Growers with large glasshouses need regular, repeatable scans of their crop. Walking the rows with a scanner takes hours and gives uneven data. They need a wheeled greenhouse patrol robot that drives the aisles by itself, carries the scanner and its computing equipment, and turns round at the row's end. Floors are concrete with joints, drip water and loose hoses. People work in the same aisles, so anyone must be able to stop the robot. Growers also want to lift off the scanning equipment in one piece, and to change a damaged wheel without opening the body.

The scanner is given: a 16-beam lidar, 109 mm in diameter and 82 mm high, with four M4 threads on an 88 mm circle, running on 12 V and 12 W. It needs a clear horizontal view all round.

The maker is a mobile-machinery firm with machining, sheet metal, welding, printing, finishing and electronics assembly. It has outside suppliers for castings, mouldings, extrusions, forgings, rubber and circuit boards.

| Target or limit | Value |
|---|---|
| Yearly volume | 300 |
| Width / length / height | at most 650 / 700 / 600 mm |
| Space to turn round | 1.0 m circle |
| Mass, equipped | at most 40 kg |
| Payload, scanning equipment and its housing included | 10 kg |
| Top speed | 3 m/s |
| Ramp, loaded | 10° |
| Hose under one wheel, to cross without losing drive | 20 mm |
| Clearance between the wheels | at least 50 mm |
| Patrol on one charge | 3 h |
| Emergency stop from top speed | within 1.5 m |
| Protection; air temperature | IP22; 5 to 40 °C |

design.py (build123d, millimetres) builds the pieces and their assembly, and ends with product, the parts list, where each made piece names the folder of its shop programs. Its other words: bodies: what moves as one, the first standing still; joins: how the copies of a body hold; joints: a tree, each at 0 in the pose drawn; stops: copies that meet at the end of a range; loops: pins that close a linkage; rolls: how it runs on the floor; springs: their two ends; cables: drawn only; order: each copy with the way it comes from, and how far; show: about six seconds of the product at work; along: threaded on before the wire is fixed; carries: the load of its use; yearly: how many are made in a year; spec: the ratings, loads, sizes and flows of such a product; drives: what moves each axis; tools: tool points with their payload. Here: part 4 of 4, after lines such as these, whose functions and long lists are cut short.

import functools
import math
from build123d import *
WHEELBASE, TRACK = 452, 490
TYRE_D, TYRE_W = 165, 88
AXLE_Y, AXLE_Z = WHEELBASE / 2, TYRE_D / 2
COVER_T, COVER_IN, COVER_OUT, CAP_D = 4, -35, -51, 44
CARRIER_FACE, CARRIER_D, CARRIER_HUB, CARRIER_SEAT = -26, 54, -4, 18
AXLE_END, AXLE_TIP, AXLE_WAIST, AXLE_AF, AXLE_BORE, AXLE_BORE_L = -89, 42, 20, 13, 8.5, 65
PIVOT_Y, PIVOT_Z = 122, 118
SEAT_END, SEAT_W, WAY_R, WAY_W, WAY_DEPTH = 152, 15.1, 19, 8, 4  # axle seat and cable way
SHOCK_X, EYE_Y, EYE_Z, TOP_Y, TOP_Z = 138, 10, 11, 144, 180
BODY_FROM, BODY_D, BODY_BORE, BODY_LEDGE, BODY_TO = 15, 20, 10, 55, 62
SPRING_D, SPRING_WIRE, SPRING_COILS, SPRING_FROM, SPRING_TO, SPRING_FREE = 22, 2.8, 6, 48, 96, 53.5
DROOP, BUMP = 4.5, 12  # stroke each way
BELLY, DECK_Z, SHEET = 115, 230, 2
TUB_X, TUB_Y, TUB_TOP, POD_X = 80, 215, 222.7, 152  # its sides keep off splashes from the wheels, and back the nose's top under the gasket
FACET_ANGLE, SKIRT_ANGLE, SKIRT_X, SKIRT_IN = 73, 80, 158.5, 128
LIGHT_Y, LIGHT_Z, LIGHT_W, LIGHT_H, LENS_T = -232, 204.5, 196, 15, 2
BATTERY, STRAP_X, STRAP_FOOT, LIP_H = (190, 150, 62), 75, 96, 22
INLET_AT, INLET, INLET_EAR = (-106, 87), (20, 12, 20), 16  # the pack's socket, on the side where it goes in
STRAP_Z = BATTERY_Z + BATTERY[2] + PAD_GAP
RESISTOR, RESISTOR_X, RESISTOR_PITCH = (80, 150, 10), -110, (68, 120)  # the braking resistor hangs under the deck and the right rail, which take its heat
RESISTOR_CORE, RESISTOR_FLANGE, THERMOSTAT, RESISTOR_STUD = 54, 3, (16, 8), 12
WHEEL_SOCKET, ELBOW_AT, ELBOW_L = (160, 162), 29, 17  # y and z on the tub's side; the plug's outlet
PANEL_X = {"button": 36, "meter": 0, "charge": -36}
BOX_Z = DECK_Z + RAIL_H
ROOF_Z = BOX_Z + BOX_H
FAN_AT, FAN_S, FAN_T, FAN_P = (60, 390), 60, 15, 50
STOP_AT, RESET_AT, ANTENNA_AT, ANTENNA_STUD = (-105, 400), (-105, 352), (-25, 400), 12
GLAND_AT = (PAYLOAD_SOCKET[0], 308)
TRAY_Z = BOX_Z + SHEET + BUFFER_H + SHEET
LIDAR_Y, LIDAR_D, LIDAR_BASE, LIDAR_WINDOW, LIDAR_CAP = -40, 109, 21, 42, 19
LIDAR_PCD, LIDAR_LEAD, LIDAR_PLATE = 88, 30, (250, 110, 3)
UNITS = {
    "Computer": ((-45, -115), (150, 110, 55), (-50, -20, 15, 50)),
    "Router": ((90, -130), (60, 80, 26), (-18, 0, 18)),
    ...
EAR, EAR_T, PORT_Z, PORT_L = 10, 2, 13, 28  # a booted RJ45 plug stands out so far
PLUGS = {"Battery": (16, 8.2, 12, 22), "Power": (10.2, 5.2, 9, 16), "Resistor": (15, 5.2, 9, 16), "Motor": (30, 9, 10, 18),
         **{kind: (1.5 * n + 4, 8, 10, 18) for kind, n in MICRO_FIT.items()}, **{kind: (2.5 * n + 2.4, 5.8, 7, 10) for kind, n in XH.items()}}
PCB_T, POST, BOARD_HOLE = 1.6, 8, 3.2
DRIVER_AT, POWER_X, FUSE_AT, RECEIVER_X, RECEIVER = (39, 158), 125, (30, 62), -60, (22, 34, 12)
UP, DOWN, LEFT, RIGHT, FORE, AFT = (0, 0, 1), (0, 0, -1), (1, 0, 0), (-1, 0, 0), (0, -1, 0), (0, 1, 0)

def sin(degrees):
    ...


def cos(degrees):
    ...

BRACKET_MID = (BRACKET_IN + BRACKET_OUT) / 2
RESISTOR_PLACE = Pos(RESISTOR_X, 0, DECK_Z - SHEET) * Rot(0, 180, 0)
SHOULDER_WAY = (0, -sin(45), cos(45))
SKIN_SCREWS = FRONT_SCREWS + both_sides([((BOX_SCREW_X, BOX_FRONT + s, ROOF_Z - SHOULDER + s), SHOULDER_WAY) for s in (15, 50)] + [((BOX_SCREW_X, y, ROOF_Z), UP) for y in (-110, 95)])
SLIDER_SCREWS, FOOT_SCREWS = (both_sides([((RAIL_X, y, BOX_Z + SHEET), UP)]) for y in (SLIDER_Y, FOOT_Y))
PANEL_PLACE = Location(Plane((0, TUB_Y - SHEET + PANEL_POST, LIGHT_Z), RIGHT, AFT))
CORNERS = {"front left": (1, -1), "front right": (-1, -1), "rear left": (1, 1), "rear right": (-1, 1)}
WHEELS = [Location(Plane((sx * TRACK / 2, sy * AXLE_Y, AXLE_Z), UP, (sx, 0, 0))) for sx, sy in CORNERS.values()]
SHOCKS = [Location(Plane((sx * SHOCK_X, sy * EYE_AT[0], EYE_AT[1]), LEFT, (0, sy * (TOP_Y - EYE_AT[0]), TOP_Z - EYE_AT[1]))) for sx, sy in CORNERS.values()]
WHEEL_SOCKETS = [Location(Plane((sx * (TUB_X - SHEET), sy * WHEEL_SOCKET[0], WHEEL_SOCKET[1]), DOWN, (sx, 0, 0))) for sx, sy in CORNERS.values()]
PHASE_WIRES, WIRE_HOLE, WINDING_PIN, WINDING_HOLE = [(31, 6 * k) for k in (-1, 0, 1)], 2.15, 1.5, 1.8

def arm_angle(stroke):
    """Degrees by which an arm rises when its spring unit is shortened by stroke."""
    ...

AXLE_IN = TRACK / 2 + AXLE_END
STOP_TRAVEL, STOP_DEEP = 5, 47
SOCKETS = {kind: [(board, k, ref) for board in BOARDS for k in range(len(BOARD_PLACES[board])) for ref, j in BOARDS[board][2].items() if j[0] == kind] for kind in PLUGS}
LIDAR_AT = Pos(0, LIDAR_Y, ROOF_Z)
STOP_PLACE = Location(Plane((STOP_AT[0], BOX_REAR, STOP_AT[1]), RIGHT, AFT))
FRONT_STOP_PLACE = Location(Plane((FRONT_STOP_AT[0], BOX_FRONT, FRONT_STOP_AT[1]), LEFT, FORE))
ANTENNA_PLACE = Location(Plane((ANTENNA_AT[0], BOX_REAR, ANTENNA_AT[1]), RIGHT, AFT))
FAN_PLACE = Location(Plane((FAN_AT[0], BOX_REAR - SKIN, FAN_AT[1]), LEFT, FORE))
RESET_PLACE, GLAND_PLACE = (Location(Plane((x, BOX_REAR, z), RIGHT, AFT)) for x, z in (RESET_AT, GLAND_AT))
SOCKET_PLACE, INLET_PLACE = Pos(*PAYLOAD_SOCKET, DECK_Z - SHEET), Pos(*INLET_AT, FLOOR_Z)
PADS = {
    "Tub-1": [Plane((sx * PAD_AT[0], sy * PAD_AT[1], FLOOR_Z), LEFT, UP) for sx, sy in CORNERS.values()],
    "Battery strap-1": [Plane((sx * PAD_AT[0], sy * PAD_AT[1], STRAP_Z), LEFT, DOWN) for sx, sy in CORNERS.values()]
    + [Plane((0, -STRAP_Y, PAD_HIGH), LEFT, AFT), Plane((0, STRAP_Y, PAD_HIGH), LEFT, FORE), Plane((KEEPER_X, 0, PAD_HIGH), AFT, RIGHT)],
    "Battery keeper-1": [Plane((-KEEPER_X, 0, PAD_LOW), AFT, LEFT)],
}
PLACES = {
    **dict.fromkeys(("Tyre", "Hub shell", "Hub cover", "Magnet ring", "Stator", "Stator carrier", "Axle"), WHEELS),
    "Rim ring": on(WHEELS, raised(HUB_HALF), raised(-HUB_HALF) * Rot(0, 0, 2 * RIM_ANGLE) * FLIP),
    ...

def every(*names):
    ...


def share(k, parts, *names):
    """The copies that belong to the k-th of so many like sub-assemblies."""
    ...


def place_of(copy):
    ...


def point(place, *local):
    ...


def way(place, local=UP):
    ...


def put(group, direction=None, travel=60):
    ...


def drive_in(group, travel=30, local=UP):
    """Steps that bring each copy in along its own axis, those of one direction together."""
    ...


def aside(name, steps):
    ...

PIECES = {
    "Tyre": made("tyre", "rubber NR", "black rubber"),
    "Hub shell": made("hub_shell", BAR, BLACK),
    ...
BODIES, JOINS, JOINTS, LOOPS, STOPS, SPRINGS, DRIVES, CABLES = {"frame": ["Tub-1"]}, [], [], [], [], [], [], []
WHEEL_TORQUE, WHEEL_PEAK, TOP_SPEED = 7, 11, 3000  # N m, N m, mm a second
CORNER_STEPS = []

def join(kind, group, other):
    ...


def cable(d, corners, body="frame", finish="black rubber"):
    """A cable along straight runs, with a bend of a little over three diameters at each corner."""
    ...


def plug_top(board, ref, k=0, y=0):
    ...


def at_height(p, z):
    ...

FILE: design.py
def arch(d, a, b, z, *by, **look):
    """Up from a, across at the height z by the given places, and down to b."""
    return cable(d, [a, at_height(a, z), *[(*p, z) for p in by], at_height(b, z), b], **look)


for k, (corner, (sx, sy)) in enumerate(CORNERS.items()):
    mine = lambda *names: share(k, 4, *names)
    one = lambda name: f"{name}-{k + 1}"
    hand, end = "Left" if sx * sy < 0 else "Right", 1 if sy < 0 else 2
    arm, cap, bracket = f"{hand} swing arm-{end}", f"{hand} axle cap-{end}", f"Corner bracket-{2 * end - (hand == 'Left')}"
    inner, outer = mine("Bearing inner ring"), mine("Bearing outer ring")
    swing, wheel, top, strut = (f"{corner} {name}" for name in ("arm", "wheel", "shock top", "shock"))
    BODIES[swing] = [arm, cap] + mine("Cap screw", "Pivot bush", "Shoulder screw", "Axle", "Axle circlip", "Key", "Stator carrier", "Stator pin", "Stator", "Hall board", "Hall screw",
                                      "Wave washer", "Cable sleeve") + inner
    BODIES[wheel] = mine("Tyre", "Hub shell", "Hub circlip", "End cap", "Hub cover", "Shaft seal", "Cover O-ring", "Magnet ring", "Rim ring", "Rim screw", "Cover screw") + outer
    BODIES[top] = mine("Shock top", "Top bush", "Shock rod", "Piston ring", "Rebound stop", "Bump stop", "Spring")
    BODIES[strut] = mine("Shock body", "Shock eye", "Eye bush", "Rod guide")
    join("press", [outer[0], one("End cap")], one("Hub shell"))  # both outer rings go into warmed seats, with retaining compound
    join("press", [outer[1], one("Shaft seal")], one("Hub cover"))
    join("snap", one("Hub circlip"), one("Hub shell"))
    join("snap", one("Axle circlip"), one("Axle"))
    join("press", one("Stator pin"), one("Stator carrier"))
    join("press", one("Tyre"), one("Hub shell"))  # stretched on, between the rim rings
    join("glue", one("Magnet ring"), one("Hub shell"))
    join("glue", [one("Stator"), one("Axle")], one("Stator carrier"))  # retaining compound; the key takes the torque
    join("solder", one("Hall board"), one("Stator"))
    join("press", mine("Pivot bush"), arm)
    join("press", one("Rod guide"), one("Shock body"))
    join("press", one("Eye bush"), one("Shock eye"))
    join("press", one("Cable sleeve"), one("Axle"))
    join("press", one("Top bush"), one("Shock top"))
    join("press", mine("Bump stop", "Rebound stop"), one("Shock rod"))
    for clip, pin in zip(mine("Pin clip"), mine("Pivot pin")):
        join("snap", clip, pin)

    down, up, axis = -arm_angle(-DROOP), arm_angle(BUMP), way(SHOCKS[k])
    JOINTS += [
        {"name": swing, "type": "hinge", "on": "frame", "moves": swing, "at": [sx * BRACKET_MID, sy * PIVOT_Y, PIVOT_Z], "axis": [sy, 0, 0], "range": [-round(down, 2), round(up, 2)],
         "holds_by": "load"},  # it rides where its spring balances the robot's weight
        {"name": wheel, "type": "hinge", "on": swing, "moves": wheel, "at": point(WHEELS[k], 0, 0, 0), "axis": [1, 0, 0]},
        {"name": top, "type": "hinge", "on": "frame", "moves": top, "at": [sx * SHOCK_X, sy * TOP_Y, TOP_Z], "axis": [sy, 0, 0]},
        {"name": strut, "type": "slide", "on": top, "moves": strut, "at": point(SHOCKS[k], 0, 0, BODY_TO), "axis": axis, "range": [-DROOP, BUMP]},
    ]
    LOOPS.append({"between": [strut, swing], "at": point(SHOCKS[k], 0, 0, 0), "axis": [1, 0, 0]})
    STOPS += [{"joint": swing, "at": -round(down, 2), "between": [one("Rebound stop"), one("Shock body")]}, {"joint": swing, "at": round(up, 2), "between": [one("Bump stop"), one("Rod guide")]}]
    SPRINGS.append({"copy": one("Spring"), "from": [strut, point(SHOCKS[k], 0, 0, SPRING_FROM)], "to": [top, point(SHOCKS[k], 0, 0, SPRING_TO)]})
    DRIVES.append({"joint": wheel, "by": [one("Stator"), one("Magnet ring")], "rated": WHEEL_TORQUE, "peak": WHEEL_PEAK, "speed": round(math.degrees(TOP_SPEED / AXLE_Z)), "brake": False})

    out, back = (sx, 0, 0), (-sx, 0, 0)
    under = [-v for v in axis]
    CORNER_STEPS += [
        aside(f"{corner} shell", [put(one("Hub shell")), put([inner[0], outer[0]], back, 80), put(one("Hub circlip"), back, 80), put(one("Magnet ring"), back, 70)]),
        aside(f"{corner} cover", [put(one("Hub cover")), put(one("Shaft seal"), out, 25), put([inner[1], outer[1]], out, 20), put(one("Cover O-ring"), out, 10)]),
        aside(f"{corner} carrier", [put(one("Stator carrier")), *drive_in(mine("Stator pin"), 10)]),
        aside(wheel, [
            put(one("Axle")), put(one("Key"), DOWN, 20), put(f"@{corner} carrier", out, 80), put(one("Stator"), out, 80), put(one("Hall board"), back, 90), *drive_in(mine("Hall screw")),
            put(one("Cable sleeve"), back, 30), put(f"@{corner} shell", out, 90), put(one("Axle circlip"), out, 10), put(one("End cap"), out, 10),
            put(one("Wave washer"), back, 70), put(f"@{corner} cover", back, 70), put(one("Tyre"), out, 100), *drive_in(mine("Rim ring")), *drive_in(mine("Rim screw", "Cover screw"))]),
        aside(f"{corner} piston", [put(one("Shock rod")), put(mine("Piston ring")[1], under, 10), put(mine("Piston ring")[0], under, 10), put(one("Rebound stop"), axis)]),
        aside(f"{corner} top eye", [put(one("Shock top")), put(one("Top bush"), LEFT, 20)]),
        aside(strut, [
            put(one("Shock body")), put(one("Rod guide"), axis, 15), put(f"@{corner} piston", under, 90), put(one("Bump stop"), axis, 30), put(one("Spring"), axis),
            put(f"@{corner} top eye", axis, 30), put(one("Shock eye"), under, 20), put(one("Eye bush"), LEFT, 15)]),
        aside(swing, [put(arm), *drive_in(mine("Pivot bush"), 15)]),
        put(f"@{strut}", under), put(mine("Pivot pin")[1], out, 75), put(f"@{swing}", DOWN), put(mine("Pivot pin")[0], out, 75),
        *drive_in(mine("Pin clip"), 12, RIGHT), put(one("Shoulder screw"), back, 28), put(f"@{wheel}", DOWN, 30), put(cap, DOWN, 20), *drive_in(mine("Cap screw")), put(one("Wheel plug"), out, 11),
    ]

    # Motor cable: its cores leave the Hall board in glass sleeving, and are potted in the axle's slot with silicone; it runs through the axle, back under the arm,
    # and up through its window to the tub's side. A short lead goes on to the driver
    driver = 2 * (end - 1) + (hand == "Right")
    plug, lying, in_wheel = plug_top("Driver board", "J2", driver), CARRIER_FACE - PCB_T - 1.2, lambda *p: point(WHEELS[k], *p)
    for n, wire in enumerate(PHASE_WIRES, -1):
        CABLES.append(cable(2.2, [in_wheel(x, 2.3 * n, z) for x, z in ((-0.8, COVER_IN - 3), (-0.8, lying), (13, lying))] + [in_wheel(*wire, lying)], swing))
    CABLES.append(cable(1.6, [in_wheel(1.3, 0, COVER_IN - 3), in_wheel(1.3, 0, lying - 1.8), in_wheel(13, 0, lying - 1.8), in_wheel(31, -15, lying)], swing))
    inside = cable(6, [in_wheel(0, 0, COVER_IN - 3), in_wheel(0, 0, AXLE_END - WAY_R), (sx * (AXLE_IN - WAY_R), sy * (AXLE_Y - WAY_R - 1), AXLE_Z)], swing)
    inside["through"] += [[swing, [sx * 127, sy * 180, 87], [-sx * 0.3, -sy * 0.9, 0.3]], [swing, [sx * 119, sy * 160, 107], [-sx * 0.33, -sy * 0.1, 0.94]],
                          ["frame", point(WHEEL_SOCKETS[k], ELBOW_L, 0, ELBOW_AT), UP]]
    pins = point(WHEEL_SOCKETS[k], 0, 0, -11.5)
    CABLES += [inside, cable(6, [pins, (pins[0] - sx * 11.3, *pins[1:]), at_height(plug, pins[2]), plug])]

    # Driver supply, and its lead with ENABLE and CAN
    feed, bus, last = plug_top("Power board", f"J{k + 2}"), plug_top("Control board", f"J{k + 2}"), plug_top("Driver board", "J1", driver)
    turn = [(last[0], feed[1])] if sy < 0 else [(last[0], 40)] if sx > 0 else [(70, 45), (last[0], 45)]
    CABLES.append(arch(5, feed, last, 200 if sx > 0 else 210, *turn, finish="red rubber"))
    CABLES.append(arch(3, bus, plug_top("Driver board", "J3", driver), 216))

BODIES["lidar head"], BODIES["fan rotor"], BODIES["stop button"] = ["Lidar head-1"], ["Fan rotor-1"], ["Stop button head-1"]
BODIES["front stop button"] = ["Stop button head-2"]
JOINTS += [
    {"name": "lidar", "type": "hinge", "on": "frame", "moves": "lidar head", "at": point(LIDAR_AT, 0, 0, LIDAR_BASE), "axis": UP},
    {"name": "fan", "type": "hinge", "on": "frame", "moves": "fan rotor", "at": point(FAN_PLACE, 0, 0, 0), "axis": FORE},
    {"name": "stop button", "type": "slide", "on": "frame", "moves": "stop button", "at": point(STOP_PLACE, 0, 0, 0), "axis": FORE, "range": [0, STOP_TRAVEL]},
    {"name": "front stop button", "type": "slide", "on": "frame", "moves": "front stop button", "at": point(FRONT_STOP_PLACE, 0, 0, 0), "axis": AFT, "range": [0, STOP_TRAVEL]},
]
STOPS.append({"joint": "stop button", "at": STOP_TRAVEL, "between": ["Stop button head-1", "Stop button body-1"]})
STOPS.append({"joint": "front stop button", "at": STOP_TRAVEL, "between": ["Stop button head-2", "Stop button body-2"]})
DRIVES += [{"joint": "lidar", "by": ["Lidar base-1", "Lidar head-1"], "rated": 0.02, "peak": 0.05, "speed": 3600},
           {"joint": "fan", "by": ["Fan frame-1", "Fan rotor-1"], "rated": 0.002, "peak": 0.004, "speed": 25200}]

POSTS_IN = {"Tub-1": every("Board post")[:22], "Battery strap-1": every("Board post")[22:26], "Tray-1": every("Board post")[26:]}
BOARD_SCREWS = {"base": every("Board screw")[:22], "control": every("Board screw")[22:26], "fuse": every("Board screw")[26:30], "light": every("Board screw")[30:]}
SIDE_NUTS = {side: [c for c in every("Side nut") if s * place_of(c).position.X > 0] for side, s in (("Box left side-1", 1), ("Box right side-1", -1))}
for sheet, group in (*POSTS_IN.items(), *SIDE_NUTS.items()):
    join("press", group, sheet)
for k, bulkhead in enumerate(every("Bulkhead")):
    join("press", share(k, 2, "Bracket dowel"), bulkhead)
join("press", every("Bumper nut", "Carrier nut", "Light post", "Panel post") + share(0, 2, "Keeper nut"), "Tub-1")
join("press", share(1, 2, "Keeper nut"), "Battery keeper-1")
join("press", every("Strap nut"), "Battery strap-1")
join("press", every("Resistor stud"), "Deck-1")
join("press", every("Floor nut"), "Box floor-1")
join("press", every("Vent nut"), "Box right side-1")
join("press", every("Unit nut"), "Tray-1")
for k, nose in enumerate(every("Nose")):
    join("press", share(k, 2, "Nose insert"), nose)  # melted in hot, so that the plastic fills their knurls
join("glue", "Lens-1", "Nose-1")
join("glue", "Voltmeter-1", "Control panel-1")  # silicone
join("glue", "Filter-1", "Box right side-1")  # a self-adhesive rim; it peels off to be changed
pads = iter(every("Battery pad"))
PADS_ON = {sheet: [next(pads) for _ in planes] for sheet, planes in PADS.items()}
for sheet, group in (*PADS_ON.items(), ("Deck-1", every("Deck gasket"))):
    join("glue", group, sheet)  # self-adhesive
join("glue", every("Seam bead"), "Tub-1")
join("glue", "Receiver-1", "Battery strap-1")  # foam tape
ON_BOARD = {}
for kind, spots in SOCKETS.items():
    for n, (board, k, _) in enumerate(spots, 1):
        ON_BOARD.setdefault(f"{board}-{k + 1}", []).append(f"{kind} socket-{n}")
        join("solder", f"{kind} socket-{n}", f"{board}-{k + 1}")
        join("press", f"{kind} plug-{n}", f"{kind} socket-{n}")  # plugged in: its contacts and catch hold it, and a hand pulls it out
join("press", "Pack plug-1", "Battery inlet-1")  # likewise


def fitted(board):
    """Steps that solder a board's sockets, and bring it onto its posts."""
    return [aside(board.lower(), [put(board), *drive_in(ON_BOARD[board], 15)]), put(f"@{board.lower()}", way(place_of(board)), 120)]


def plugged(*boards):
    return drive_in([socket.replace("socket", "plug") for board in every(*boards) for socket in ON_BOARD[board] if socket != "Resistor socket-1"], 12)


def port(name, k):
    at, size, ports = UNITS[name]
    return (at[0] + ports[k], at[1] + size[1] / 2 + PORT_L, TRAY_Z + PORT_Z)


def from_port(d, name, k, z):
    p = port(name, k)
    return [p, (p[0], p[1] + 3.3 * d, p[2]), (p[0], p[1] + 3.3 * d, z)]


def to_fuses(ref, z):
    top = plug_top("Fuse board", ref)
    return [at_height(top, z), top]


# Rails and their loads
# BAT, 24 V 15 Ah pack, by its plug, the inlet and a fixed lead to the power board. A 40 A fuse and the drive relay K2 feed DRIVE. The charge socket, two pins a pole,
#   takes a 4 A charger through a blocking diode and a 5 A fuse, so its pins are dead.
# PACK_OK, 24 V 0.1 A, the status output of the pack's protection board, on the third pin of its plug. It alone feeds the power button and K1's coil,
#   so the spinning hubs can't hold K1 in when the pack trips or its plug comes out.
# SW, 24 V 5 A, from BAT through a fuse and the relay K1. It feeds the payload socket and, behind a 0.5 A polyfuse, the controller and the voltmeter.
# STOP_A and STOP_B, 24 V 1 A, from SW through two closed contacts in each stop button, rear and front in series, and a self-holding relay on the fuse board, which only the reset button pulls in.
#   A feeds K2's coil, and charges DRIVE through 47 ohms. The controller reads both and DRIVE, and passes B on as ENABLE when DRIVE has fallen, as it does
#   if K2 has opened, and is charged again. K2 closes with ENABLE.
# ENABLE, 24 V 0.3 A, with CAN in one lead to each driver: its logic, its gate drivers and the coils of its two 16 A brake relays, whose rest contacts
#   put a star of three 0.82 ohm resistors on the phases: 13 A peak and 6.7 N m from top speed. Each driver tests these contacts at every start.
# DRIVE, 24 V 26 A: four red leads with a 10 A fuse and XT30 plugs (15 A) each, to the four drivers, which have a suppressor each. When the pack takes no charge,
#   one chopper on the power board holds the rail at 31.5 V, 2 V over a full pack, with the braking resistor: 14 A at most, in 2 x 1.5 mm2 behind a 15 A fuse.
#   Two more cores of that lead take STOP_B through the resistor's thermostat, so a hot or unplugged resistor opens K2 and brakes the robot.
# Each driver: one motor cable to its hub, by the socket in the tub's side, 3 x 1.5 mm2 for the phases (11.7 A rated, 18 A peak) and 5 wires for the Hall board.
#   These flow at low speed only, as in a turn on the spot: a driver draws 6.5 A from the pack at most.
# 5 V 1 A, made on the controller: the receiver, whose aerial ends in the plastic nose. The controller also switches SW to the light bar, 0.1 A.
# 12 V 5 A, from the converter through the fuse board: computer (with CAN), router, lidar interface and fan. The inertial sensor hangs on the computer's USB.
# Either stop button, the power button, the thermostat and a lost pack all drop ENABLE: the motors then brake on their resistors, 1.2 m from top speed and 0.4 m from 1 m/s,
#   and the computer runs on after a stop. The hubs have no holding brake: the robot creeps at 0.27 m/s on a slope of 5 degrees, and 55 N wheel it along at 0.5 m/s.
#   With the four wheel plugs off, which a hand reaches from outside, it rolls free and can't drive.
panel_end = lambda name, depth: point(PANEL_PLACE, PANEL_X[name], 0, -depth)
pins_at = point(SOCKET_PLACE, 0, 0, -11.5)
pack_lead, pack_plug = (-BATTERY[0] / 2, 20, 174), point(PLACES["Pack plug"][0], 0, 0, PLUGS["Battery"][3])
inlet_lead, main_plug = point(INLET_PLACE, INLET[0] / 2, 0, 14), plug_top("Power board", "J1")
light_feed, light_plug = plug_top("Control board", "J6"), plug_top("Light board", "J1")
radio, radio_plug = (RECEIVER_X, RECEIVER[1] / 2, STRAP_Z + SHEET + 6), plug_top("Control board", "J7")
payload = plug_top("Power board", "J6")
resistor_lead, resistor_plug = point(RESISTOR_PLACE, -RESISTOR_CORE / 2, 5 - RESISTOR[1] / 2, 6.5), plug_top("Power board", "J9")
stop_lead, fan_lead = point(STOP_PLACE, 5, 0, -STOP_DEEP), point(FAN_PLACE, -FAN_S / 2, 0, FAN_T / 2)
front_stop, rear_stop = (point(place, -5, 0, -STOP_DEEP) for place in (FRONT_STOP_PLACE, STOP_PLACE))
reset_lead, box_plug = point(RESET_PLACE, 0, 0, -23), point(SOCKET_PLACE, 0, 0, 40)
lidar_lead, coax = point(LIDAR_AT, 0, LIDAR_LEAD, -12), point(ANTENNA_PLACE, 0, 0, -ANTENNA_STUD)
CABLES += [
    cable(7, [pack_lead, (pack_lead[0] - 31, *pack_lead[1:]), at_height(pack_plug, pack_lead[2]), pack_plug], finish="red rubber"),
    cable(7, [inlet_lead, (97, *inlet_lead[1:]), (97, inlet_lead[1], 172), at_height(main_plug, 172), main_plug], finish="red rubber"),
    cable(6, [resistor_lead, (-60, *resistor_lead[1:]), at_height(resistor_plug, resistor_lead[2]), resistor_plug], finish="red rubber"),
    arch(4, plug_top("Power board", "J7"), plug_top("Control board", "J1"), 219),
    arch(5, payload, pins_at, 193, (pins_at[0], payload[1])),
    cable(3, [light_feed, at_height(light_feed, 216), (0, -120, 216), (0, -160, LIGHT_Z), light_plug]),
    cable(3, [radio, (radio[0], 36, radio[2]), (radio[0], 36, 216), at_height(radio_plug, 216), radio_plug]),
    cable(1.2, [(radio[0], -radio[1], radio[2]), (-45, -60, 195), (-45, -TUB_Y - 8, 195), (-45, -TUB_Y - 8, 168)]),
    *[cable(3, [start, at_height(start, LIGHT_Z), (end[0], start[1], LIGHT_Z), end])
      for y, end in ((-3, panel_end("button", 21)), (0, panel_end("meter", 7)), (3, panel_end("charge", 13))) for start in [plug_top("Power board", "J8", y=y)]],
    arch(5, box_plug, plug_top("Fuse board", "J1"), GLAND_AT[1], (GLAND_AT[0], 98)),
    cable(4, from_port(4, "Converter", 0, 318) + to_fuses("J2", 318), finish="red rubber"),
    cable(4, from_port(4, "Computer", 3, 324) + to_fuses("J3", 324)),
    cable(3, from_port(3, "Router", 2, 330) + to_fuses("J4", 330)),
    cable(3, from_port(3, "Lidar interface", 2, 302) + to_fuses("J5", 302)),
    cable(4, from_port(4, "Computer", 2, 336) + from_port(4, "Router", 0, 336)[::-1], finish="blue rubber"),
    cable(4, from_port(4, "Lidar interface", 0, 342) + from_port(4, "Computer", 0, 342)[::-1], finish="blue rubber"),
    cable(3, from_port(3, "Inertial sensor", 0, 312) + from_port(3, "Computer", 1, 312)[::-1]),
    cable(5, [lidar_lead, at_height(lidar_lead, 356)] + from_port(5, "Lidar interface", 1, 356)[::-1]),
    cable(2, [fan_lead, (fan_lead[0] - 14, *fan_lead[1:]), (fan_lead[0] - 14, fan_lead[1], 330)] + to_fuses("J6", 330)),
    cable(3, [stop_lead, (stop_lead[0], 50, stop_lead[2]), (stop_lead[0], 50, 365)] + to_fuses("J7", 365)),
    # Four cores put the front button in series: two come from the rear contacts, and two return to crimps in the fuse board's lead
    cable(3, [front_stop, (front_stop[0], -140, front_stop[2]), (front_stop[0], -140, rear_stop[2]), (rear_stop[0], 50, rear_stop[2]), rear_stop]),
    cable(2, [reset_lead, (reset_lead[0], 81, reset_lead[2])] + to_fuses("J8", reset_lead[2])),
    cable(3, [coax, (coax[0], 90, coax[2]), (coax[0], 90, 375)] + from_port(3, "Router", 1, 375)[::-1]),
]

# Each cable is laid and tied down when its plugs go in; the lidar's foot is bedded in sealant, the braking resistor in heat paste; seals and O-rings are greased;
# a 15 mm mandrel, screwed into the axle's tip, leads each hub shell by its bearing before the magnets reach the stator. These are no steps here
ORDER = [
    put("Tub-1"), *drive_in(every("Bumper nut", "Carrier nut") + share(0, 2, "Keeper nut"), 10), *drive_in(POSTS_IN["Tub-1"] + every("Light post", "Panel post"), 20, DOWN),
    *[aside(bulkhead.lower(), [put(bulkhead), *drive_in(share(k, 2, "Bracket dowel"), 12)]) for k, bulkhead in enumerate(every("Bulkhead"))],
    put("@bulkhead-1", UP, 120), put("@bulkhead-2", UP, 120), *drive_in(every("Floor screw", "Belly buffer")), {"put": every("Seam bead"), "in_place": "poured"},
    *[step for board in every("Driver board", "Power board") for step in fitted(board)], *drive_in(BOARD_SCREWS["base"]),
    *drive_in(every("Corner bracket"), 60, FORE), *drive_in(every("Bracket screw")),
    *drive_in(every("Wheel socket"), 20, DOWN), *drive_in(every("Wheel socket nut"), 12), *CORNER_STEPS,
    *fitted("Light board-1"), *drive_in(BOARD_SCREWS["light"]), *plugged("Driver board", "Power board", "Light board"),
    aside("panel", [put("Control panel-1"), put(["Power button-1", "Charge socket-1"], AFT, 30), put(["Power button nut-1", "Charge socket nut-1", "Voltmeter-1"], FORE, 30)]),
    put("@panel", AFT), *drive_in(every("Panel screw")),
    aside("nose", [put("Nose-1"), *drive_in(share(0, 2, "Nose insert"), 120), put("Lens-1", AFT, 130), put("Nose carrier-1", AFT, 120), *drive_in(share(0, 2, "Nose screw"))]),
    aside("tail", [put("Nose-2"), *drive_in(share(1, 2, "Nose insert"), 120), put("Nose carrier-2", FORE, 120), *drive_in(share(1, 2, "Nose screw"))]),
    put("@nose", FORE, 170), put("@tail", AFT, 170), *drive_in(every("Carrier screw")), put("Charge cap-1", AFT, 30),
    put(every("Bumper"), DOWN), *drive_in(every("Bumper screw", "Skid screw")),
    aside("strap", [put("Battery strap-1"), *drive_in(every("Strap nut"), 10), *drive_in(POSTS_IN["Battery strap-1"], 20, DOWN), *drive_in(PADS_ON["Battery strap-1"], 10), put("Receiver-1", UP)]),
    aside("keeper", [put("Battery keeper-1"), *drive_in(share(1, 2, "Keeper nut") + PADS_ON["Battery keeper-1"], 10)]),
    put(PADS_ON["Tub-1"], UP, 120), put("Battery-1", UP, 120), put("@strap", UP, 120), put("@keeper", RIGHT, 90), put("Battery inlet-1", UP, 120), *drive_in(every("Keeper screw", "Strap screw")),
    *fitted("Control board-1"), *drive_in(BOARD_SCREWS["control"]), *plugged("Control board"),
    aside("deck", [put("Deck-1"), put(every("Resistor stud"), UP, 20), put("Braking resistor-1", DOWN), *drive_in(every("Resistor nut")),
                   put("Payload socket-1", DOWN, 30), put("Payload socket nut-1", UP, 20), put(every("Deck gasket"), DOWN)]),
    put("@deck", UP), *drive_in(every("Deck screw")), put("Resistor plug-1", UP, 12),
    put(every("Rail"), UP), *drive_in(every("Rail screw")),
    aside("tray", [put("Tray-1"), *drive_in(every("Unit nut"), 10), *drive_in(POSTS_IN["Tray-1"], 20, DOWN), put(every(*UNITS), UP), *drive_in(every("Unit screw"))]),
    aside("left side", [put("Box left side-1"), *drive_in(SIDE_NUTS["Box left side-1"], 8)]),
    aside("right side", [put("Box right side-1"), *drive_in(SIDE_NUTS["Box right side-1"] + every("Vent nut"), 8), put("Vent plate-1", RIGHT), *drive_in(every("Vent screw")), put("Filter-1", LEFT)]),
    aside("skin", [put("Box skin-1"), put(every("Lidar base", "Lidar window", "Lidar cap", "Lidar head"), UP), put("Lidar plate-1", DOWN), *drive_in(every("Lidar screw")),
                   put(["Stop button body-2", "Stop button head-2"], FORE), put("Stop button nut-2", AFT, 20), put("Stop button contacts-2", AFT, 20)]),
    aside("rear panel", [put("Rear panel-1"), put(every("Fan frame", "Fan rotor"), FORE), *drive_in(every("Fan screw", "Fan nut")),
                         put(["Stop button body-1", "Stop button head-1"], AFT), put("Stop button nut-1", FORE, 20), put("Stop button contacts-1", FORE, 20),
                         put(every("Antenna", "Reset button", "Gland"), AFT, 30), put(every("Antenna nut", "Reset button nut", "Gland nut"), FORE, 30)]),
    aside("box", [
        put("Box floor-1"), *drive_in(every("Floor nut"), 10), put(every("Slider"), DOWN, 10), *drive_in(every("Box screw")[:len(SLIDER_SCREWS)] + every("Buffer")),
        put("@tray", UP), *drive_in(every("Tray screw")), *fitted("Fuse board-1"), *drive_in(BOARD_SCREWS["fuse"]), *plugged("Fuse board"),
        put("@left side", LEFT), put("@right side", RIGHT), *drive_in(every("Side screw")), put("@skin", SHOULDER_WAY, 100), *drive_in(every("Skin screw")[:len(SKIN_SCREWS)]),
        put("@rear panel", AFT), *drive_in(every("Skin screw")[len(SKIN_SCREWS):])]),
    {"put": ["@box"], "path": [[0, -30, 0], [0, 0, 60]]}, put(every("Hammer nut"), AFT, 80), *drive_in(every("Box screw")[len(SLIDER_SCREWS):]), put("Payload plug-1", UP),
    put("Pack plug-1", UP, 12), *drive_in(every("Skirt"), 100, (cos(FACET_ANGLE), 0, -sin(FACET_ANGLE))), *drive_in(every("Skirt screw")),
]

WHEEL_JOINTS = [f"{corner} wheel" for corner in CORNERS]
ARM_JOINTS = [f"{corner} arm" for corner in CORNERS]

product = {
    "name": "Greenhouse patrol robot",
    "yearly": 300,
    "pieces": PIECES,
    "bodies": BODIES,
    "joins": JOINS,
    "joints": JOINTS,
    "loops": LOOPS,
    "stops": STOPS,
    "springs": SPRINGS,
    "drives": DRIVES,
    "rolls": {"along": FORE, "wheels": [[joint, tyre] for joint, tyre in zip(WHEEL_JOINTS, every("Tyre"))]},
    "tools": [{"on": "Rail-1", "at": [0, 0, BOX_Z], "payload_kg": 10}],
    "carries": [{"on": every("Rail"), "newtons": 100}],
    "cables": CABLES,
    "order": ORDER,
    "show": [
        {"light": True, "seconds": 0.4},
        {"move": {"roll": 600, "lidar": 1080, "fan": 1440}, "seconds": 2},
        {"move": {"roll": 750, "lidar": 1440, "fan": 1800, **dict.fromkeys(ARM_JOINTS[:2], 9)}, "seconds": 0.7},
        {"move": {"roll": 900, "lidar": 1800, "fan": 2160, **dict.fromkeys(ARM_JOINTS[:2], 0), **dict.fromkeys(ARM_JOINTS[2:], 9)}, "seconds": 0.7},
        {"move": {"roll": 1050, "lidar": 2160, "fan": 2520, **dict.fromkeys(ARM_JOINTS[2:], 0)}, "seconds": 0.7},
        {"move": {"roll": 0, "lidar": 3240, "fan": 3960}, "seconds": 2},
    ],
    "spec": {"grams": 34100, "size": [TRACK + 90, WHEELBASE + TYRE_D, ROOF_Z + LIDAR_BASE + LIDAR_WINDOW + LIDAR_CAP], "volts": 24, "watts": 660, "ip": 22},
}
